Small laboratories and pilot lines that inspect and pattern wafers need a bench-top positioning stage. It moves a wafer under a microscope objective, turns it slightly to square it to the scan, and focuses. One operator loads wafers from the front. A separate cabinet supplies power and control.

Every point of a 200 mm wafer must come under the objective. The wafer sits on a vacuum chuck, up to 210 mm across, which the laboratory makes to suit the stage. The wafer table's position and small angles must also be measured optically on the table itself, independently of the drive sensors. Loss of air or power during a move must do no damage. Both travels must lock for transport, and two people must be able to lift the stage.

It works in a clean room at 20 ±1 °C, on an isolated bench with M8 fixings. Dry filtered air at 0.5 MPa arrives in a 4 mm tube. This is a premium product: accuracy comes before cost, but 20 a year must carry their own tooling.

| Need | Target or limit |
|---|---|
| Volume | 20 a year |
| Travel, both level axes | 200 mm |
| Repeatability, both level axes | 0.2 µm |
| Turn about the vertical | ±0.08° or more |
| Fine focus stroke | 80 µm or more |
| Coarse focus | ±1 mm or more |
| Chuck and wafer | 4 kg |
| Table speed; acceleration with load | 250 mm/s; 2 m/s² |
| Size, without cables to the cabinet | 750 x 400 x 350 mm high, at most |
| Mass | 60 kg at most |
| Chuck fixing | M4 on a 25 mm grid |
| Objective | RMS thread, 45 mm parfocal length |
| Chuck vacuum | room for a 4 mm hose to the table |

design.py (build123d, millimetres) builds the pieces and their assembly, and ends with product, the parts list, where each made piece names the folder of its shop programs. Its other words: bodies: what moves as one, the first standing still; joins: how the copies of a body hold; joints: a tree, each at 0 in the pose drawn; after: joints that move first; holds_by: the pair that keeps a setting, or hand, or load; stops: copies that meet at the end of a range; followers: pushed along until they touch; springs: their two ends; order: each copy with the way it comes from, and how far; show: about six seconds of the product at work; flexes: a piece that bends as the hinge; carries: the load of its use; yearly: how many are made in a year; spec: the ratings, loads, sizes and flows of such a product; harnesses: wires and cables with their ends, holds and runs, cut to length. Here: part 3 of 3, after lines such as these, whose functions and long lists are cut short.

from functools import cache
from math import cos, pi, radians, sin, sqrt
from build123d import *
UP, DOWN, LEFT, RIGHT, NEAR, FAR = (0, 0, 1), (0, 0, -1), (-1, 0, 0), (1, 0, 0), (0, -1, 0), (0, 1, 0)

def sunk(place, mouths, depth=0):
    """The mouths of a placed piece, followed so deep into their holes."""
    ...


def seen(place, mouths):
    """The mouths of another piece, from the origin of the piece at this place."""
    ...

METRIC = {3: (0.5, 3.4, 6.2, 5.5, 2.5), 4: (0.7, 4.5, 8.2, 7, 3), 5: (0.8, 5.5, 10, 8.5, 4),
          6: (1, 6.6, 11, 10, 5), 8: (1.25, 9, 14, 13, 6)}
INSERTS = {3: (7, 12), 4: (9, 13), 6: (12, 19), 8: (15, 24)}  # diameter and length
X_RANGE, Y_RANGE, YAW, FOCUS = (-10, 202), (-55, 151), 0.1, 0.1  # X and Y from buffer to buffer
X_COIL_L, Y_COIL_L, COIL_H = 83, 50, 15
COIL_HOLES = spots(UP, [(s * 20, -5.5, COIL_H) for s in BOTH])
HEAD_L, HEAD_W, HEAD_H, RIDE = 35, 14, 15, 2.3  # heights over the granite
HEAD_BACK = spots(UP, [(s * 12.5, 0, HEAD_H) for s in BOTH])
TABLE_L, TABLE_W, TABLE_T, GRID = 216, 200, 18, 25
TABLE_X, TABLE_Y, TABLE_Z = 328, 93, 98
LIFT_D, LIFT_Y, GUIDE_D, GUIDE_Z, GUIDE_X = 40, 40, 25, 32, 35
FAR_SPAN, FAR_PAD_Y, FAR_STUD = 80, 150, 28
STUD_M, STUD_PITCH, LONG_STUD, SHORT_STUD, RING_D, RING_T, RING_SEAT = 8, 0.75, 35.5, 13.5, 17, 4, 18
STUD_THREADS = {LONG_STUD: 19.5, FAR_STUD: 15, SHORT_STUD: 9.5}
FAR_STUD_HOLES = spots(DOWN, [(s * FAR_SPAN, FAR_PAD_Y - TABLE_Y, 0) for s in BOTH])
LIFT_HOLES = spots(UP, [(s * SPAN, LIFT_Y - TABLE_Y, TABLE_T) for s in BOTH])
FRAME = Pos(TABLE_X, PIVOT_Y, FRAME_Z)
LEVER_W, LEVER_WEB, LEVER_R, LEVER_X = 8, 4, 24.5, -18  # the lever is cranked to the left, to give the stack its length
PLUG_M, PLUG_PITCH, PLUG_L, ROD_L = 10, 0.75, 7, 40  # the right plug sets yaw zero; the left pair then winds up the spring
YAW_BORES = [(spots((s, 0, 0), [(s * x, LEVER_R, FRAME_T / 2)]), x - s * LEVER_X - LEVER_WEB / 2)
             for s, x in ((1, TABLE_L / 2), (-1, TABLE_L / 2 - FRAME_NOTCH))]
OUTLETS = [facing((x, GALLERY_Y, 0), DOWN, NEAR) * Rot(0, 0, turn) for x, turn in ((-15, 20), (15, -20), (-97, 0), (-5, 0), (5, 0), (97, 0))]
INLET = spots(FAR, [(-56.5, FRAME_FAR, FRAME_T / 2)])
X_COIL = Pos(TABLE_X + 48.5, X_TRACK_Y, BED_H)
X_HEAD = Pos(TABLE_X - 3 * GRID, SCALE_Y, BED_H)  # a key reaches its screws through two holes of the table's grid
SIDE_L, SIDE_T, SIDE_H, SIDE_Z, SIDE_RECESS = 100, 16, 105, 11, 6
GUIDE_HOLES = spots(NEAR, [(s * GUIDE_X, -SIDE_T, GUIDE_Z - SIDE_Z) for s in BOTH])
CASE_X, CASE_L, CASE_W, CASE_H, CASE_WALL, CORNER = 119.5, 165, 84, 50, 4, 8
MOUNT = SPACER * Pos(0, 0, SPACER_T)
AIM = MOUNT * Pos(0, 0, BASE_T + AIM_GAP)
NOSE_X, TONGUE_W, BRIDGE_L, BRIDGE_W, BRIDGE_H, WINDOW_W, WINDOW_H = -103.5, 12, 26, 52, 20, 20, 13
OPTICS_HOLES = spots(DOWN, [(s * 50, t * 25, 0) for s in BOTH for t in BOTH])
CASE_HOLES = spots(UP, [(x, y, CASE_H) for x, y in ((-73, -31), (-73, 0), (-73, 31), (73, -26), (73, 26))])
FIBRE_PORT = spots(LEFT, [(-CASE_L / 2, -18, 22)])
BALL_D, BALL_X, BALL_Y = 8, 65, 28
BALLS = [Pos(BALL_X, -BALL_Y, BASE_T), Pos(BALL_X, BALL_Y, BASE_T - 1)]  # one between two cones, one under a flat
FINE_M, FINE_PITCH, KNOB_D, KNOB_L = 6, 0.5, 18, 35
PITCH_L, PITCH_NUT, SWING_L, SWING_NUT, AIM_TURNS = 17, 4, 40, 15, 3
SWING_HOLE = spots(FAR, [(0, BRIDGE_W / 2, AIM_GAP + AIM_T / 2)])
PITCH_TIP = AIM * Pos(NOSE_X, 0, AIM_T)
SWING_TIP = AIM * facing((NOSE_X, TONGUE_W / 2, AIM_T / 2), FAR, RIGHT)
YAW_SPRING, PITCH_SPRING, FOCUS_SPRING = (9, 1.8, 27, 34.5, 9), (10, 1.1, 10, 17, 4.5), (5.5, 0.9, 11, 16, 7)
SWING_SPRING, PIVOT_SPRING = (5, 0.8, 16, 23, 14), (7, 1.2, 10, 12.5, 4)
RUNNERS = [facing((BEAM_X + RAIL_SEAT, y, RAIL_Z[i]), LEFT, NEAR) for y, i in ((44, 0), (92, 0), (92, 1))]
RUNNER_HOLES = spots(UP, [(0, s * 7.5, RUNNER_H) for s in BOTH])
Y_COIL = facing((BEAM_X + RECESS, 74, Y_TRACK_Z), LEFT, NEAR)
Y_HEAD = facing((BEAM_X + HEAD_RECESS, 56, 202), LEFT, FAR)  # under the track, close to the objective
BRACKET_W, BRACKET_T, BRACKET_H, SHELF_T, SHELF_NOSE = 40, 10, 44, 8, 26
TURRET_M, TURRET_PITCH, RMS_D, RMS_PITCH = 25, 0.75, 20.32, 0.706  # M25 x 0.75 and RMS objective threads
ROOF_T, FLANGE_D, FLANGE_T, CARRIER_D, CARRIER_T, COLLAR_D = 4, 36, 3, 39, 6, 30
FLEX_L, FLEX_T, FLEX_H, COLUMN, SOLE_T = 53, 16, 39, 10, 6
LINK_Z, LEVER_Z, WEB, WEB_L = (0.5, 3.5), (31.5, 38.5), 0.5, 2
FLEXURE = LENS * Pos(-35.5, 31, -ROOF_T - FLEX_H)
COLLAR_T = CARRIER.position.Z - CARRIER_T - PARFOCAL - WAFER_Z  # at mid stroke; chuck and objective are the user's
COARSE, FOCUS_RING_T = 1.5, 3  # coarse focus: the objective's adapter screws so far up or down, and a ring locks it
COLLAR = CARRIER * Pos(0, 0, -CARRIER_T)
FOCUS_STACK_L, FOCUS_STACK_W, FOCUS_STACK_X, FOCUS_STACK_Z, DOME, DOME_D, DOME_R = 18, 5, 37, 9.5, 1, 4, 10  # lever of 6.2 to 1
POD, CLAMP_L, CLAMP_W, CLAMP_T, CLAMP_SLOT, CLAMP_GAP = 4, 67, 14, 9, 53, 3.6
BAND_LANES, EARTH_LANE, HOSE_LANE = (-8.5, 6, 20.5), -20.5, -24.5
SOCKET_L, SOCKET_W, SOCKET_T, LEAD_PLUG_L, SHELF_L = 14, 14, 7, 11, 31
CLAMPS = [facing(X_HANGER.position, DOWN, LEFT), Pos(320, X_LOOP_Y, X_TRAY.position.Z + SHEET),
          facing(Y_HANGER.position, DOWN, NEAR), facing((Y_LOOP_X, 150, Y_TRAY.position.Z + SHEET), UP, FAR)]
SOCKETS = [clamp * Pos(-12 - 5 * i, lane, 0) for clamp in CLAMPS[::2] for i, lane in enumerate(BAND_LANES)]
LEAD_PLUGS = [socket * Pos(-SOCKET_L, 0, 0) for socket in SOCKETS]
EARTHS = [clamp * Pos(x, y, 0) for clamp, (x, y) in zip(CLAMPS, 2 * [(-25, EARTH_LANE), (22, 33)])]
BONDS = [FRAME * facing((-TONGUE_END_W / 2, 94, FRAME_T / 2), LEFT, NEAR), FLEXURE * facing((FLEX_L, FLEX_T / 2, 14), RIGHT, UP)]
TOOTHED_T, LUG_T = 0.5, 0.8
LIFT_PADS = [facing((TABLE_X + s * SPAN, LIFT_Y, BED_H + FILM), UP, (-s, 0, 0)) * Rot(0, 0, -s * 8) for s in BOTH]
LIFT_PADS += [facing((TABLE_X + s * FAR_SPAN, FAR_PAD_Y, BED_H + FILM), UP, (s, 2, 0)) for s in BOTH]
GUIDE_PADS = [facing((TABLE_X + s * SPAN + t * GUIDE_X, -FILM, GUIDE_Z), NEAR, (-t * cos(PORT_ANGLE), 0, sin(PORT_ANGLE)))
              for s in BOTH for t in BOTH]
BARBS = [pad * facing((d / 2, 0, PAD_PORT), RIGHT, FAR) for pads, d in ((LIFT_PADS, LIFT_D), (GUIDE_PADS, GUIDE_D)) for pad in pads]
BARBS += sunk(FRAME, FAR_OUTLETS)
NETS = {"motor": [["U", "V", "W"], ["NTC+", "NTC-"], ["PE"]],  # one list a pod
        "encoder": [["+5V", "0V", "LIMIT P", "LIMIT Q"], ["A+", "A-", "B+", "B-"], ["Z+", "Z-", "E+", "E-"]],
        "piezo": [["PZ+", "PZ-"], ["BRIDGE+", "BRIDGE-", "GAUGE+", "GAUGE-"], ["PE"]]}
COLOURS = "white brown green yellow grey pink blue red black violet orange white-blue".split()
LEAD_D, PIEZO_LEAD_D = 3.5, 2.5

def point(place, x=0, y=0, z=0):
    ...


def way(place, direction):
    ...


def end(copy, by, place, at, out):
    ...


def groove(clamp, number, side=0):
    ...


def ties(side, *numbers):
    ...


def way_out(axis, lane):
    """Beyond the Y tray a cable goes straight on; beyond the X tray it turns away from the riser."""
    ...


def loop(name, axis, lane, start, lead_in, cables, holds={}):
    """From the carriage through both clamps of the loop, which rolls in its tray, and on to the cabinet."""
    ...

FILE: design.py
def unit(axis, kind, plug, lead, holds, *runs):
    """The lead from a coil, head or stack to its plug, and the flat band from that plug's socket to the cabinet."""
    name, nets, socket = f"{'XY'[axis]} {kind}", sum(NETS[kind], []), SOCKETS[plug - 1]
    core = {net: [net if net == "PE" else f"{name} {net}", str(pin), str(pin), "green-yellow" if net == "PE" else colour, 0.9 if net in NETS["motor"][0] else 0.1]
            for pin, (net, colour) in enumerate(zip(nets, COLOURS), 1)}
    screen = [f"{name} SCREEN", "14", "14", "clear", 0]
    outlet = ((2.5 - LEAD_PLUG_L, 0, 0.5), DOWN) if axis else ((2.5 - LEAD_PLUG_L, 0.5 - SOCKET_W / 2, SOCKET_T / 2), NEAR)
    ends = {"unit": lead, "plug": end(f"Band socket-{plug}", "push-pull 14", LEAD_PLUGS[plug - 1], *outlet) | {"drawn": f"Lead plug-{plug}", "keyed": kind}}
    wires = []
    if kind == "piezo":  # its lead is threaded out of the flexure before the plug goes on, and its earth goes to the metal round the stack
        ends["plug"]["fitted_in_place"] = True
        ends["bond"] = end(f"Bond screw-{axis + 1}", "ring M3", BONDS[axis], (0, 0, TOOTHED_T), RIGHT) | {"row": way(BONDS[axis], UP)}
        wires, nets = [["PE", "bond.1", f"plug.{len(nets)}", "AWG24 green-yellow PTFE"]], nets[:-1]
    cable = {"kind": f"{len(nets) + 1}x{0.14 if kind == 'motor' else 0.05} screened PTFE cable", "d": PIEZO_LEAD_D if wires else LEAD_D,
             "from": "unit", "to": "plug", "cores": [core[net] for net in nets] + [screen]}
    start = end(f"Band socket-{plug}", "mould", socket, (0, 0, CLAMP_GAP / 2), RIGHT) | {"row": way(socket, FAR)}
    pods = [{"kind": f"{len(pod) + 1}x0.14 screened robot cable white", "cores": [core[net] for net in pod] + [screen]} for pod in NETS[kind]]
    reach = (socket.position - (CLAMPS[2 * axis] * Pos(0, BAND_LANES[(plug - 1) % 3], 0)).position).length
    return [{"name": f"{name} lead", "ends": ends, "holds": holds, "runs": list(runs), "wires": wires, "cables": [cable]},
            loop(f"{name} band", axis, BAND_LANES[(plug - 1) % 3], start, [round(reach, 1)], pods)]


def earths(axis, length):
    """An unbroken lead to the carriage, and another to the tray."""
    carriage, tray = [end(f"{screw}-{axis + 1}", "ring M4", place, (0, 0, TOOTHED_T), RIGHT) | {"row": way(place, UP)}
                      for screw, place in zip(("Earth screw", "Tray earth screw"), EARTHS[2 * axis:])]
    pod = {"kind": "1x1.5 robot cable white", "cores": [["PE", "1", "1", "green-yellow", 0]]}
    return [loop(f"{'XY'[axis]} earth", axis, EARTH_LANE, carriage, [14.1], [pod]),
            {"name": f"{'XY'[axis]} tray earth", "ends": {"tray": tray, "cabinet": way_out(axis, 33)}, "runs": [["tray", length, "cabinet"]],
             "wires": [["PE", "tray.1", "cabinet.1", "1.5 mm2 green-yellow flex"]]}]


def pad_hose(pad, fitting, length, *via):
    """From one of the eight fittings on the frame's gallery to a pad."""
    barbs = [end(f"Barb-{n}", "fitting", barb, (0, 0, 6.5), UP) for n, barb in enumerate(BARBS, 1)]
    elbows = [end(f"Elbow-{n}", "fitting", FRAME * outlet, (7, 0, 7), RIGHT) for n, outlet in enumerate(OUTLETS, 1)]
    return {"name": f"Pad air {pad}", "after": "@pad 4", "ends": {"gallery": (elbows + barbs[8:])[fitting - 1], "pad": barbs[pad - 1]},
            "runs": [["gallery", length, *[[TABLE_X + x, y, z] for x, y, z in via], "pad"]],
            "cables": [{"kind": "PU hose 3x2", "d": 3, "from": "gallery", "to": "pad"}]}


HARNESSES = [
    *unit(0, "encoder", 1, end("Read head-1", "lead", X_HEAD, (HEAD_L / 2, 0, 11), RIGHT), groove(0, 1, -1),
          ["unit", 71, [286, 77, 85], [287, 93, 91], "clamp", 125, "plug"]),
    *unit(0, "motor", 2, end("X coil-1", "lead", X_COIL, (-X_COIL_L / 2, -7.5, 12), LEFT), groove(0, 1, 1),
          ["unit", 83, [313, 77, 83], [296, 89, 89], "clamp", 140, "plug"]),
    *unit(0, "piezo", 3, end("Yaw stack-1", "lead", FRAME, (11, LEVER_R + 2.3, 9.3), (-0.6, 0.8, 0)), groove(0, 2),
          ["unit", 95, [328, 66, 94.5], [316, 78, 94.5], "clamp", 155, "plug"], ["bond", 32, [297, 104, 92], "clamp"]),
    *unit(1, "piezo", 4, end("Focus stack-1", "lead", FLEXURE, (FOCUS_STACK_X - 1, (FLEX_T - FOCUS_STACK_W) / 2, 14), NEAR), ties(0, 1, 3, 5, 7),
          ["unit", 65, [447, 77, 209], [461, 79, 224], "tie1", 34, "tie3", 60, [468, 80.5, 307], "tie5", 70, "tie7", 100, [605, 105, 312], [616, 122, 300], "plug"],
          ["bond", 34, [461, 86, 230], "tie1"]),
    *unit(1, "motor", 5, end("Y coil-1", "lead", Y_COIL, (-Y_COIL_L / 2, -7.5, 12), LEFT), groove(1, 1, -1) | ties(-1, 4, 6, 8),
          ["unit", 120, [470, 131, 217], [457, 121, 238], "tie4", 61, [468, 104, 307], "tie6", 36, "clamp", 39, "tie8", 75, [597, 120, 305], "plug"]),
    *unit(1, "encoder", 6, end("Read head-2", "lead", Y_HEAD, (HEAD_L / 2, 0, 11), RIGHT), groove(1, 1, 1) | ties(1, 4, 6, 8),
          ["unit", 155, [486, 104, 202], [470, 134, 211], [456, 128, 237], "tie4", 61, [468, 107, 307], "tie6", 36, "clamp", 40, "tie8", 62, [586, 123, 305], "plug"]),
    *earths(0, 65), *earths(1, 108),
    loop("Air supply", 0, HOSE_LANE, end("Air inlet-1", "fitting", FRAME * INLET[0], (0, 0, 16.7), UP), [28, "clamp", 130, [260, 195, 90]],
         [{"kind": "PU hose 4x2.5 white"}], groove(0, 0)),
    pad_hose(1, 1, 19.6), pad_hose(2, 2, 19.6),
    *[pad_hose(pad, pad + 4, 140, (s * 70, 150, 89), (s * 72, 180, 87), (s * 88, 188, 81)) for pad, s in ((3, -1), (4, 1))],
    *[pad_hose(pad, pad - 2, 105, (s * 92, 30, 80), (s * 77, 0, 78), (s * 75, -8, 60)) for pad, s in ((5, -1), (8, 1))],
    *[pad_hose(pad, pad - 2, 112, (s * 18, 30, 80), (s * 39, -2, 78), (s * 41, -8, 60)) for pad, s in ((6, -1), (7, 1))],
]


# ---- The product

def copies(text):
    """'Rail-1:2, Arm' gives Rail-1, Rail-2 and Arm-1."""
    names = []
    for item in text.split(", "):
        piece, _, numbers = item.partition("-")
        span = [int(n) for n in (numbers or "1").split(":")]
        names += [f"{piece}-{n}" for n in range(span[0], span[-1] + 1)]
    return names


def put(side, *steps, travel=150):
    """Steps that all come from one side."""
    return [{"put": [step] if step[0] == "@" else copies(step), "from": side, "travel": travel} for step in steps]


def made(names, material, finish, **more):
    return {name: {"folder": name.lower().replace(" ", "_"), "material": material, "finish": finish, **more} for name in names.split(", ")}


def bought(names, what, material=None, finish="blackened steel", **more):
    return {name: {"bought": what, "finish": finish, **({"material": material} if material else {}), **more} for name in names.split(", ")}


def threads(mouths, m, depth, pitch=None, male=False):
    return [{"male": male, "d": m, "pitch": pitch or METRIC[m][0], "from": point(p), "to": point(p, z=-depth)} for p in mouths]


def thread(top, m, depth, pitch=None, male=False):
    return threads([Pos(0, 0, top)], m, depth, pitch, male)


ALUMINIUM, CLEAR, STAINLESS, SHEET_METAL = "aluminium 6061-T6", "#d5dade anodised aluminium", "stainless steel 303", "stainless steel 304"
MOTOR, GUIDE = "ironless linear motor 45 x 14, 48 V 0.9 A, coils of 15 and 25 N", "profile rail and carriage miniature 9, short, 290 long, 1.2 kN"
LIFT_PAD, GUIDE_PAD = [f"air bearing pad {d} x 13, porous carbon, {n} N at 4 bar" for d, n in ((LIFT_D, 220), (GUIDE_D, 80))]
ADJUSTER = "fine adjustment screw M6x0.5 with knob"
AIM_RANGE = AIM_TURNS * FINE_PITCH / (BALL_X - NOSE_X) * 180 / pi
SETTINGS = [("pitch", "frame", PITCH_TIP, FINE_PITCH, AIM_TURNS, "Pitch lock nut, Bridge"),
            ("swing", "frame", SWING_TIP, FINE_PITCH, AIM_TURNS, "Swing lock nut, Bridge"),
            ("coarse focus", "objective", COLLAR * Rot(180, 0, 0), TURRET_PITCH, COARSE / TURRET_PITCH, "Focus lock ring, Objective carrier")]

product = {
    "name": "Multi-axis wafer positioning stage",
    "yearly": 20,
    "pieces": {
        **made("Bed, Riser, Beam", "granite", "#5c5b59 granite"),
        **made("Near bar, Far bar", "stainless steel 430", "#a89c90 ground steel"),
        **{k: v for m in INSERTS for k, v in made(f"Insert M{m}", STAINLESS, "stainless steel").items()},
        **made("Y stop, X stop, End stop", ALUMINIUM, "#77726b anodised aluminium"),
        **made("Buffer", "rubber PU", "#c01820 rubber"),
        **made("X tray, Y tray", SHEET_METAL, "#aaa097 stainless steel"),
        **made("Cable hood", SHEET_METAL, "#6f6e6a stainless steel"),
        **made("Yaw frame", "aluminium 7075-T6", CLEAR, threads=[t for n, (mouth, _) in enumerate(YAW_BORES, 1) for t in threads(mouth, PLUG_M, n * (PLUG_L + 2), PLUG_PITCH)]),
        **made("Yaw plug", STAINLESS, "stainless steel", threads=thread(PLUG_L, PLUG_M, PLUG_L, PLUG_PITCH, True)),
        **made("Table", ALUMINIUM, CLEAR, threads=threads(sunk(Pos(), LIFT_HOLES, RING_T), STUD_M, TABLE_T - RING_T, STUD_PITCH)
               + threads(FAR_STUD_HOLES, STUD_M, 11.5, STUD_PITCH)),
        **made("Side plate", ALUMINIUM, CLEAR, threads=threads(sunk(Pos(), GUIDE_HOLES, RING_T), STUD_M, SIDE_T - RING_T - SIDE_RECESS, STUD_PITCH)),
        **made("Pad keeper", SHEET_METAL, "stainless steel"),
        **{k: v for name, length in (("Long", LONG_STUD), ("Far", FAR_STUD), ("Short", SHORT_STUD)) for k, v in made(
            f"{name} ball stud", STAINLESS, "stainless steel", threads=thread(length, STUD_M, STUD_THREADS[length], STUD_PITCH, True)).items()},
        **made("Lock ring", STAINLESS, "#55575a stainless steel", threads=thread(RING_T, STUD_M, RING_T, STUD_PITCH)),
        **made("Magnet post, Holder foot, Holder, Spacer plate, Y plate, Head spacer, Arm", ALUMINIUM, CLEAR),
        **made("Transit tab", "aluminium 5052-H32", "#e01414 anodised aluminium"),
        **made("Reflector body", ALUMINIUM, "#d8d6d0 anodised aluminium"),
        **made("Mount base, Aiming plate", ALUMINIUM, "#8e2030 anodised aluminium"),
        **made("Bridge", ALUMINIUM, "#8e2030 anodised aluminium", threads=thread(BRIDGE_H, FINE_M, BRIDGE_H - WINDOW_H, FINE_PITCH)
               + threads(SWING_HOLE, FINE_M, (BRIDGE_W - WINDOW_W) / 2, FINE_PITCH)),
        **made("Case", ALUMINIUM, "#b9b5b8 anodised aluminium"),
        **made("Yaw spring, Focus spring", "spring steel", "steel"),
        **made("Pivot spring, Pitch spring, Swing spring", "stainless steel 304", "stainless steel"),
        **made("Ring bracket", ALUMINIUM, CLEAR, threads=thread(SHELF_T, TURRET_M, SHELF_T, TURRET_PITCH)),
        **made("Turret adapter", "brass C360", "brass", threads=thread(ROOF_T + 5, TURRET_M, ROOF_T + 3, TURRET_PITCH, True)),
        **made("Objective adapter", "brass C360", "brass", threads=thread(CARRIER_T - COARSE, TURRET_M, CARRIER_T + FOCUS_RING_T, TURRET_PITCH, True)
               + thread(CARRIER_T - COARSE, RMS_D, CARRIER_T - COARSE + COLLAR_T, RMS_PITCH)),
        **made("Focus lock ring", "brass C360", "brass", threads=thread(0, TURRET_M, FOCUS_RING_T, TURRET_PITCH)),
        **made("Focuser roof", ALUMINIUM, "#c010b8 anodised aluminium"),
        **made("Focuser cover", "aluminium 5052-H32", "#c010b8 anodised aluminium"),
        **made("Focus flexure", "aluminium 7075-T6", "#2a7f98 anodised aluminium"),
        **made("Objective carrier", ALUMINIUM, "#2a7f98 anodised aluminium", threads=thread(0, TURRET_M, CARRIER_T, TURRET_PITCH)),
        **made("Focuser sole", ALUMINIUM, "#b5ad1c anodised aluminium"),
        **made("X hanger, Y hanger, Band clamp, Lead clamp", ALUMINIUM, "#1c1c1c anodised aluminium"),

        **bought("Magnet track", MOTOR, "steel and NdFeB magnet", "#8c8c88 nickel", grams=360),
        **bought("Short magnet track", MOTOR, "steel and NdFeB magnet", "#8c8c88 nickel", grams=240),
        **bought("X coil", MOTOR, "copper and epoxy", "black", grams=75, threads=threads(COIL_HOLES, 3, 6)),
        **bought("Y coil", MOTOR, "copper and epoxy", "black", grams=45, threads=threads(COIL_HOLES, 3, 6)),
        **bought("X scale", "self-adhesive encoder tape scale 12 x 420, 20 micron", "steel", "#f0cdb8 metal", grams=8),
        **bought("Y scale", "self-adhesive encoder tape scale 8 x 250, 20 micron", "steel", "#f0cdb8 metal", grams=3),
        **bought("Read head", "optical encoder read head 5 V 0.5 W, 20 nm, with two limit sensors", "aluminium", "black", grams=12,
                 threads=threads(HEAD_BACK, 3, 5)),
        **bought("Limit magnet", "block magnet 10 x 5 x 2", "NdFeB magnet", "nickel", grams=0.75),
        **bought("Rail", GUIDE, "bearing steel", "#6b6660 ground steel", grams=105),
        **bought("Rail carriage", GUIDE, "bearing steel", "ground steel", grams=11, threads=threads(RUNNER_HOLES, 3, 3)),
        **bought("Lift pad", LIFT_PAD, "aluminium", CLEAR, grams=27, threads=threads(seen(LIFT_PADS[0], BARBS[:1]), 3, 4.2)),
        **bought("Lift pad face", LIFT_PAD, "porous graphite", "black", grams=6),
        **bought("Guide pad", GUIDE_PAD, "aluminium", CLEAR, grams=11, threads=threads(seen(GUIDE_PADS[0], BARBS[4:5]), 3, 4.2)),
        **bought("Guide pad face", GUIDE_PAD, "porous graphite", "black", grams=2),
        **bought("Preload magnet", "pot magnet 20 x 10 x 6.5, M4, 25 N at 0.5 mm", "steel and NdFeB magnet", "nickel", grams=10, threads=thread(0, 4, 5)),
        **bought("Barb", "hose barb fitting M3, bore 2 hose, straight", "brass", "nickel", grams=0.6, threads=thread(0, 3, 2.5, male=True)),
        **bought("Elbow", "hose barb elbow M3, bore 2 hose", "brass", "nickel", grams=1.4, threads=thread(0, 3, 2.5, male=True)),
        **bought("Air inlet", "push-in pneumatic fitting M5, 4 mm tube, straight, 10 bar", "brass", "nickel", grams=7.6, threads=thread(0, 5, 4, male=True)),
        **bought("Yaw stack", "piezo stack actuator 8 x 108 with two ball tips and strain gauges, 150 V, 120 micron, 1800 N", "PZT ceramic", "green", grams=42),
        **bought("Focus stack", "piezo stack actuator 5 x 5 x 18 with spherical tip R10 and strain gauges, 150 V, 20 micron, 900 N", "PZT ceramic", "green", grams=4),
        **bought("Prism", "mounted corner cube prism 8 x 6", "glass", "clear", grams=1),
        **bought("Interferometer optics", "three-beam interferometer optics, fibre-coupled", "aluminium and glass", "black", grams=900,
                 threads=threads(sunk(Pos(), CASE_HOLES, CASE_WALL), 3, 8) + threads(OPTICS_HOLES, 4, 9) + threads(sunk(Pos(), FIBRE_PORT, 4.5), 4, 7.5)),
        **bought("Fibre socket", "fibre ferrule socket M4", "stainless steel", "#3f6f90 plastic", grams=3, threads=thread(0, 4, 10, male=True)),
        **bought("Pivot ball", "BALL 8", finish="steel"),
        **bought("Cone seat", "hardened kinematic cone seat 9 x 4, 90 degrees", "hardened steel", "ground steel", grams=1.7),
        **bought("Flat seat", "hardened kinematic flat seat 9 x 2", "hardened steel", "ground steel", grams=1),
        **bought("Band socket, Lead plug", "screened miniature push-pull connector pair, 14-way, keyed, angled, 250 V 2 A", "brass and PBT", "black", grams=3),
        **bought("Heavy washer", "heavy washer DIN7349 8.4 x 21 x 4", "stainless steel", "stainless steel", grams=9),
        **bought("Earth washer", "toothed washer DIN6798 4.3", "stainless steel", "stainless steel", grams=0.1),
        **bought("Bond washer", "toothed washer DIN6798 3.2", "stainless steel", "stainless steel", grams=0.1),
        **bought("Pitch adjuster", ADJUSTER + ", 17 long", "stainless steel", "stainless steel", grams=6, threads=thread(PITCH_L, FINE_M, PITCH_L, FINE_PITCH, True)),
        **bought("Pitch knob", ADJUSTER + ", 17 long", "aluminium", "#1c1c1c anodised aluminium", grams=19),
        **bought("Swing adjuster", ADJUSTER + ", 40 long", "stainless steel", "stainless steel", grams=11, threads=thread(SWING_L, FINE_M, SWING_L, FINE_PITCH, True)),
        **bought("Swing knob", ADJUSTER + ", 40 long", "aluminium", "#1c1c1c anodised aluminium", grams=19),
        **bought("Pitch lock nut", "knurled lock nut M6x0.5, 16 x 4", "stainless steel", "stainless steel", grams=3, threads=thread(PITCH_NUT, FINE_M, PITCH_NUT, FINE_PITCH)),
        **bought("Swing lock nut", "knurled lock nut M6x0.5, 12 x 15", "stainless steel", "stainless steel", grams=10, threads=thread(SWING_NUT, FINE_M, SWING_NUT, FINE_PITCH)),
        **bought("Tie mount", "aluminium saddle cable tie mount 12 x 10, M3", "aluminium", "#1c1c1c anodised aluminium", grams=1.6),
        **bought("Roof dowel", "ISO2338 3x8", finish="stainless steel"),
        **bought("Arm dowel, Hub dowel", "ISO2338 4x12", finish="stainless steel"),
        **bought("Beam dowel", "ISO2338 8x30", finish="stainless steel"),
        **bought("Spring rod", "ISO2338 8x40", finish="stainless steel"),
        **bought("Hanger dowel", "ISO2338 4x16", finish="stainless steel"),
        **bought("Case screw, Roof screw, Tie screw", "ISO10642 M3x10"),
        # The focus preload screw lifts the stack against the spring until the links lie level at mid stroke
        # It, the yaw plugs and the two springs' screws are locked with threadlocker, which is not among the joins
        **bought("Focus preload screw", "ISO4026 M3x4"),
        **bought("Gallery plug", "ISO4026 M4x5"),
        **bought("Push screw", "ISO4026 M4x12"),
        **bought("Cover screw, Bond screw", "ISO4762 M3x6"),
        **bought("Hood screw", "ISO4762 M3x8"),
        **bought("Bridge screw, Rail screw, Carriage screw, Sole screw", "ISO4762 M3x10"),
        **bought("Frame screw, Coil screw, Tray band screw, Socket screw", "ISO4762 M3x12"),
        **bought("Track screw, Holder screw, Carrier screw, Y band screw", "ISO4762 M3x16"),
        **bought("Reflector screw, X band screw, Focus spring screw", "ISO4762 M3x20"),
        **bought("Head screw", "ISO4762 M3x25"),
        **bought("Tray earth screw", "ISO4762 M4x5", finish="stainless steel"),
        **bought("Earth screw", "ISO4762 M4x16", finish="stainless steel"),
        **bought("Tray screw, Optics screw, Tab screw", "ISO4762 M4x10"),
        **bought("Mount screw, Arm screw, Y clamp screw", "ISO4762 M4x12"),
        **bought("Side screw, Side pull screw, Bracket screw, Hanger screw, X tab screw", "ISO4762 M4x16"),
        **bought("Stop screw, X clamp screw", "ISO4762 M4x20"),
        **bought("Pivot screw", "ISO4762 M4x25"),
        **bought("Foot screw", "ISO4762 M4x30"),
        **bought("Near pull screw, Far pull screw", "ISO4762 M4x35"),
        **bought("Table screw", "ISO4762 M5x20"),
        **bought("Spacer screw", "ISO4762 M6x25"),
        **bought("Riser bolt", "ISO4762 M8x90"),
        **bought("Beam bolt", "ISO4762 M8x120"),
    },
    # The yaw frame's hub and shoe, with their screws and dowels, turn with the table, and the focus flexure's free column rises with the
    # objective; each is listed with the body that holds the flexure's fixed side
    "bodies": {
        "frame": ["Bed-1"],
        "x carriage": copies("Yaw frame, Yaw stack, Cone seat-1:2, Yaw spring, Spring rod, Yaw plug-1:3, Gallery plug, Air inlet, Elbow-1:6, X coil, "
                             "Read head, Frame screw-1:4, Table screw-1:4, Hub dowel-1:2, Side plate-1:2, Side screw-1:12, Guide pad-1:4, "
                             "Guide pad face-1:4, Barb-5:10, Short ball stud-1:4, Pad keeper-5:8, Lock ring-5:8, Preload magnet-7:14, "
                             "Push screw-13:28, Side pull screw-1:8, Bond washer, Bond screw"),
        "table": copies("Table, Lift pad-1:4, Lift pad face-1:4, Barb-1:4, Long ball stud-1:2, Far ball stud-1:2, Pad keeper-1:4, Lock ring-1:4, "
                        "Magnet post-1:6, Preload magnet-1:6, Push screw-1:12, Near pull screw-1:4, Far pull screw-1:2, Transit tab, X tab screw, "
                        "Holder foot, Foot screw-1:2, Holder, Holder screw-1:4, Reflector body, Prism-1:3, Reflector screw-1:4, "
                        "Cable hood, Hood screw-1:2, X hanger, Band clamp, X band screw-1:2, Lead clamp, X clamp screw, "
                        "Band socket-1:3, Socket screw-1:3, Lead plug-1:3, Earth washer, Earth screw"),
        "y carriage": copies("Y plate, Rail carriage-1:3, Y coil, Carriage screw-1:6, Coil screw-1:2, Arm, Arm screw-1:2, Transit tab-2, Tab screw, "
                             "Tie mount-1:8, Tie screw-1:8, Head spacer, Head screw-1:2, Read head-2, Ring bracket, Bracket screw-1:4, Focuser roof, "
                             "Roof dowel, Turret adapter, Focus flexure, Roof screw-1:2, Focus stack, Focus preload screw, Focus spring, "
                             "Focus spring screw, Focuser sole, Sole screw-1:2, Focuser cover, Cover screw-1:2, Y hanger, Hanger screw, "
                             "Hanger dowel, Band clamp-3, Y band screw-1:2, Lead clamp-2, Y clamp screw, Arm dowel-1:2, "
                             "Band socket-4:6, Socket screw-4:6, Lead plug-4:6, Earth washer-3, Earth screw-2, Bond washer-2, Bond screw-2"),
        "objective": copies("Objective carrier, Carrier screw-1:2"),
        "coarse focus adjuster": copies("Objective adapter"), "coarse focus lock": copies("Focus lock ring"),
        "pivot": copies("Pivot ball"),  # the plate turns on it about two axes
        "interferometer": copies("Aiming plate, Cone seat-4, Flat seat, Pivot screw, Interferometer optics, Optics screw-1:4, Case, Case screw-1:5, Fibre socket"),
        "pitch adjuster": copies("Pitch adjuster, Pitch knob"), "pitch lock": copies("Pitch lock nut"),
        "swing adjuster": copies("Swing adjuster, Swing knob"), "swing lock": copies("Swing lock nut"),
    },
    "joins": [
        *[[c, "Bed-1", "glue"] for c in copies("Near bar, Far bar, X scale, Limit magnet-1:2, Insert M3-1:9, Insert M4-1:7, Insert M6-1:4, Insert M8-1:4, Insert M8-7:9")],
        *[[c, "Beam-1", "glue"] for c in copies("Y scale, Limit magnet-3:4, Insert M3-10:45, Insert M4-8:16, Insert M8-5:6, Beam dowel-1:2")],
        *[[c, "Riser-1", "glue"] for c in copies("Beam dowel-1:2")],
        *[[a, b, "glue"] for a, b in zip(copies("Pad keeper-1:8"), copies("Lift pad-1:4, Guide pad-1:4"))],
        *[[a, b, "glue"] for a, b in zip(copies("Buffer-1:4"), copies("Y stop-1:2, X stop, End stop"))],
        *[[c, "Reflector body-1", "glue"] for c in copies("Prism-1:3")],
        ["Focus stack-1", "Focus flexure-1", "glue"],  # by its top, to the platen
        *[[a, b, "glue"] for a, b in zip(copies("Pivot ball-2, Cone seat-3:4, Flat seat"), 2 * ["Mount base-1"] + 2 * ["Aiming plate-1"])],
        ["Pitch knob-1", "Pitch adjuster-1", "press"], ["Swing knob-1", "Swing adjuster-1", "press"],  # as sold
        ["Hanger dowel-1", "Y hanger-1", "press"], ["Arm dowel-1", "Y plate-1", "press"], ["Arm dowel-2", "Y plate-1", "press"],
        ["Hub dowel-1", "Yaw frame-1", "press"], ["Hub dowel-2", "Yaw frame-1", "press"], ["Roof dowel-1", "Focuser roof-1", "press"],
    ],
    "joints": [
        # X runs on eight air pads, held to the granite by magnets (150 N down, 200 N sideways); at work only the servos hold X and Y
        {"name": "x", "type": "slide", "on": "frame", "moves": "x carriage", "at": point(X_COIL), "axis": RIGHT, "range": X_RANGE},
        {"name": "yaw", "type": "hinge", "on": "x carriage", "moves": "table", "at": point(FRAME), "axis": UP, "range": [-YAW, YAW], "flexes": "Yaw frame-1"},
        {"name": "y", "type": "slide", "on": "frame", "moves": "y carriage", "at": point(RUNNERS[1]), "axis": FAR, "range": Y_RANGE},
        {"name": "focus", "type": "slide", "on": "y carriage", "moves": "objective", "at": point(FLEXURE, FLEX_L / 2, FLEX_T / 2, sum(LINK_Z) / 2),
         "axis": UP, "range": [-FOCUS / 2, FOCUS / 2], "flexes": "Focus flexure-1"},
        {"name": "aim swing", "type": "hinge", "on": "frame", "moves": "pivot", "at": point(MOUNT * BALLS[0]), "axis": UP, "range": [-AIM_RANGE, AIM_RANGE]},
        {"name": "aim pitch", "type": "hinge", "on": "pivot", "moves": "interferometer", "at": point(MOUNT * BALLS[0]), "axis": FAR,
         "range": [-AIM_RANGE, AIM_RANGE]},
        # The aiming screws and the objective's adapter have no stops and can be screwed right out; their range is the working one
        *[joint for name, on, tip, pitch, turns, lock in SETTINGS for joint in (
            {"name": name, "type": "screw", "on": on, "moves": f"{name} adjuster", "at": point(tip), "axis": way(tip, UP), "pitch": pitch,
             "range": [-360 * turns, 360 * turns], "after": {f"{name} lock": 360 * turns}, "holds_by": copies(lock)},
            {"name": f"{name} lock", "type": "screw", "on": f"{name} adjuster", "moves": f"{name} lock", "at": point(tip), "axis": way(tip, UP),
             "pitch": pitch, "range": [0, 360 * turns]})],
    ],
    "stops": [{"joint": "x", "at": X_RANGE[0], "between": ["Yaw frame-1", "Buffer-3"]}, {"joint": "x", "at": X_RANGE[1], "between": ["Table-1", "Buffer-4"]},
              {"joint": "y", "at": Y_RANGE[0], "between": ["Arm-1", "Buffer-1"]}, {"joint": "y", "at": Y_RANGE[1], "between": ["Arm-1", "Buffer-2"]}],
    "followers": [{"joint": "aim pitch", "between": ["Aiming plate-1", "Pitch adjuster-1"], "toward": 1},
                  {"joint": "aim swing", "between": ["Aiming plate-1", "Swing adjuster-1"], "toward": -1}],
    "springs": [
        {"copy": "Pitch spring-1", "from": ["frame", point(AIM, NOSE_X, 0, -PITCH_SPRING[2])], "to": ["interferometer", point(AIM, NOSE_X)]},
        {"copy": "Swing spring-1", "from": ["frame", point(SWING_TIP, z=-TONGUE_W - SWING_SPRING[2])], "to": ["interferometer", point(SWING_TIP, z=-TONGUE_W)]},
        {"copy": "Pivot spring-1", "from": ["frame", point(MOUNT, BALL_X)], "to": ["interferometer", point(MOUNT, BALL_X, 0, -PIVOT_SPRING[2])]},
    ],
    "harnesses": HARNESSES,
    # Leads and supply hose are laid last here; a fitter lays them in before the table goes on and each clamp is shut
    "order": [
        *put(DOWN, "Bed", "Insert M8-7:9"), *put(UP, "Near bar, Far bar, Insert M3-1:9, Insert M4-1:4, Insert M6-1:4"),
        *put(FAR, "Insert M4-5:7, Insert M8-1:4", "X tray"), *put(FAR, "Tray screw-1:3", travel=30),
        *put(UP, "X scale, Limit magnet-1:2", "Magnet track-1", "Magnet track-2", "Magnet track-3", "Track screw-1:9",
             "Band clamp-2, Earth washer-2", "Tray band screw-1:2, Tray earth screw"),
        *[{"group": f"pad {i}", "steps": put(way(place, UP), f"{pad}, {pad.replace('-', ' face-')}", stud) + put(way(place, LEFT), f"Pad keeper-{i}")
           + put(way(place, RIGHT), f"Barb-{i}") + put(UP, f"Lock ring-{i}") * ("Far" in stud)}
          for i, (place, pad, stud) in enumerate(zip(LIFT_PADS + GUIDE_PADS, copies("Lift pad-1:4, Guide pad-1:4"),
                                                     copies("Long ball stud-1:2, Far ball stud-1:2, Short ball stud-1:4")), 1)],
        {"group": "table", "steps": [
            *put(UP, "Table", "Push screw-1:12"), *put(DOWN, "Magnet post-1:6, Lead clamp-1", "Preload magnet-1:6"),
            *put(UP, "Near pull screw-1:4, Far pull screw-1:2, X clamp screw", "Transit tab", "X tab screw")]},
        {"group": "x carriage", "steps": [
            *put(UP, "Yaw frame", "Hub dowel-1:2"), *put(RIGHT, "Cone seat-1", "Yaw stack", "Cone seat-2", "Yaw plug-1, Gallery plug"),
            *put(LEFT, "Yaw spring", "Spring rod", "Yaw plug-2, Bond washer", "Yaw plug-3, Bond screw"), *put(FAR, "Air inlet, Barb-9:10"),
            *put(DOWN, "Elbow-1:6", "X coil, Read head-1"), *put(UP, "Frame screw-1:4", "@table", "Table screw-1:4"),
            *put(NEAR, "Side plate-1:2", "Side screw-1:12, Push screw-13:28"),
            *put(FAR, "Preload magnet-7:14", travel=30), *put(NEAR, "Side pull screw-1:8"),
            *put(FAR, "@pad 5", "@pad 6", "@pad 7", "@pad 8", travel=30), *put(NEAR, "Lock ring-5:8"),
            *put(DOWN, "@pad 1", "@pad 2", "@pad 3", "@pad 4"), *put(UP, "Lock ring-1:2")]},
        *put(RIGHT, "@x carriage", travel=450),  # slid on from the bed's end with the air on and the magnets drawn back
        *put(FAR, "Cable hood"), *put(FAR, "Hood screw-1:2", travel=20),
        *put(DOWN, "X hanger", "Band clamp-1, Band socket-1:3, Earth washer", "X band screw-1:2, Socket screw-1:3, Earth screw", travel=40),
        *put(RIGHT, "Lead plug-1:3", travel=20),
        *put(UP, "X stop, End stop", "Stop screw-5:8, Buffer-3:4", "Holder foot", "Foot screw-1:2", "Holder", "Holder screw-1:4"),
        *put(LEFT, "Reflector body", "Prism-1:3, Reflector screw-1:4"),
        {"group": "beam", "steps": [
            *put(LEFT, "Beam", "Insert M3-10:45, Y scale, Limit magnet-3:4"), *put(UP, "Insert M4-8:11, Insert M4-15:16"), *put(RIGHT, "Insert M4-12:14"),
            *put(DOWN, "Insert M8-5:6, Beam dowel-1:2", "Riser", "Heavy washer-5:6", "Beam bolt-1:2", travel=200)]},
        *put(UP, "@beam"), *put(FAR, "Heavy washer-1:4", "Riser bolt-1:4"),
        *put(LEFT, "Rail-1:2", "Rail screw-1:28"), *put(NEAR, "Rail carriage-2:3", "Rail carriage-1"),
        {"group": "y plate", "steps": put(RIGHT, "Y plate", "Head spacer", "Read head-2") + put(LEFT, "Head screw-1:2")},
        *put(LEFT, "Magnet track-4", "Magnet track-5, Y coil", "Short magnet track", "Track screw-10:17"),
        {"put": ["@y plate"], "path": [[0, -30, 0], [-150, 0, 0]]},  # its read head slides in behind the coil
        *put(LEFT, "Carriage screw-1:6, Coil screw-1:2", "Tie mount-1:4", "Tie screw-1:4", "Ring bracket", "Bracket screw-1:4"),
        *put(RIGHT, "Y tray", "Tray screw-4:6"), *put(UP, "Band clamp-4, Earth washer-4", "Tray band screw-3:4, Tray earth screw-2"),
        *put(UP, "Y stop-1:2", "Stop screw-1:4, Buffer-1:2"),
        {"group": "arm", "steps": [
            *put(UP, "Arm", "Tie mount-5:8, Lead clamp-2, Transit tab-2"),
            *put(DOWN, "Y hanger, Y clamp screw", "Band clamp-3, Band socket-4:6, Earth washer-3", "Y band screw-1:2, Socket screw-4:6, Earth screw-2"),
            *put(UP, "Tie screw-5:8, Tab screw, Hanger screw, Hanger dowel")]},
        *put(UP, "Arm dowel-1:2", "@arm", "Arm screw-1:2"),

        {"group": "focuser", "steps": [
            *put(NEAR, "Focus flexure", "Focus stack", "Objective carrier"), *put(FAR, "Carrier screw-1:2"), *put(RIGHT, "Bond washer-2", "Bond screw-2"),
            *put(DOWN, "Focus preload screw", "Focuser sole", "Sole screw-1:2"), *put(FAR, "Focuser cover", "Cover screw-1:2"),
            *put(UP, "Focus spring", "Focus spring screw", "Turret adapter", "Focuser roof", "Roof screw-1:2, Roof dowel")]},
        *put(DOWN, "@focuser", "Focus lock ring", "Objective adapter", travel=20), *put(FAR, "Lead plug-4:6", travel=20),
        *put(UP, "Spacer plate", "Spacer screw-1:4"),
        {"group": "head", "steps": [*put(UP, "Aiming plate", "Interferometer optics", "Case", "Case screw-1:5"),
                                    *put(DOWN, "Optics screw-1:4, Cone seat-4, Flat seat"), *put(LEFT, "Fibre socket")]},
        {"group": "bridge", "steps": put(FAR, "Bridge", "Swing spring")},
        {"group": "mount", "steps": [
            *put(UP, "Mount base", "Cone seat-3", "Pivot ball-1:2, Pitch spring", "@head"), *put(DOWN, "Pivot spring", "Pivot screw"),
            *put(LEFT, "@bridge"), *put(DOWN, "Bridge screw-1:4"),
            *put(UP, "Pitch lock nut", "Pitch adjuster, Pitch knob"), *put(FAR, "Swing lock nut", "Swing adjuster, Swing knob")]},
        *put(UP, "@mount", "Mount screw-1:4"),
    ],
    "show": [{"move": {"x": 40, "y": 45}, "seconds": 1}, {"move": {"yaw": YAW, "focus": FOCUS / 2}, "seconds": 0.5},
             {"move": {"x": 185}, "seconds": 1.2}, {"move": {"y": 140}, "seconds": 0.8}, {"move": {"x": 0}, "seconds": 1.2},
             {"move": {"y": -45}, "seconds": 1}, {"move": {"y": 0, "yaw": 0, "focus": 0}, "seconds": 0.5}],
    "carries": [{"on": ["Table-1"], "newtons": 50}],
    "spec": {"wafer": 200, "bar": 5, "volts": 48, "watts": 60, "range_c": [19, 21], "grams": 53000,
             "flows": [{"of": "air", "bar": 5, "in": point(FRAME * INLET[0], z=-2), "out": point(BARBS[9], z=-5), "bore": 2}],
             "mates": [["Table-1", "table holes M4"], ["Objective adapter-1", "RMS objective thread"], ["Ring bracket-1", "M25x0.75"]]},
}
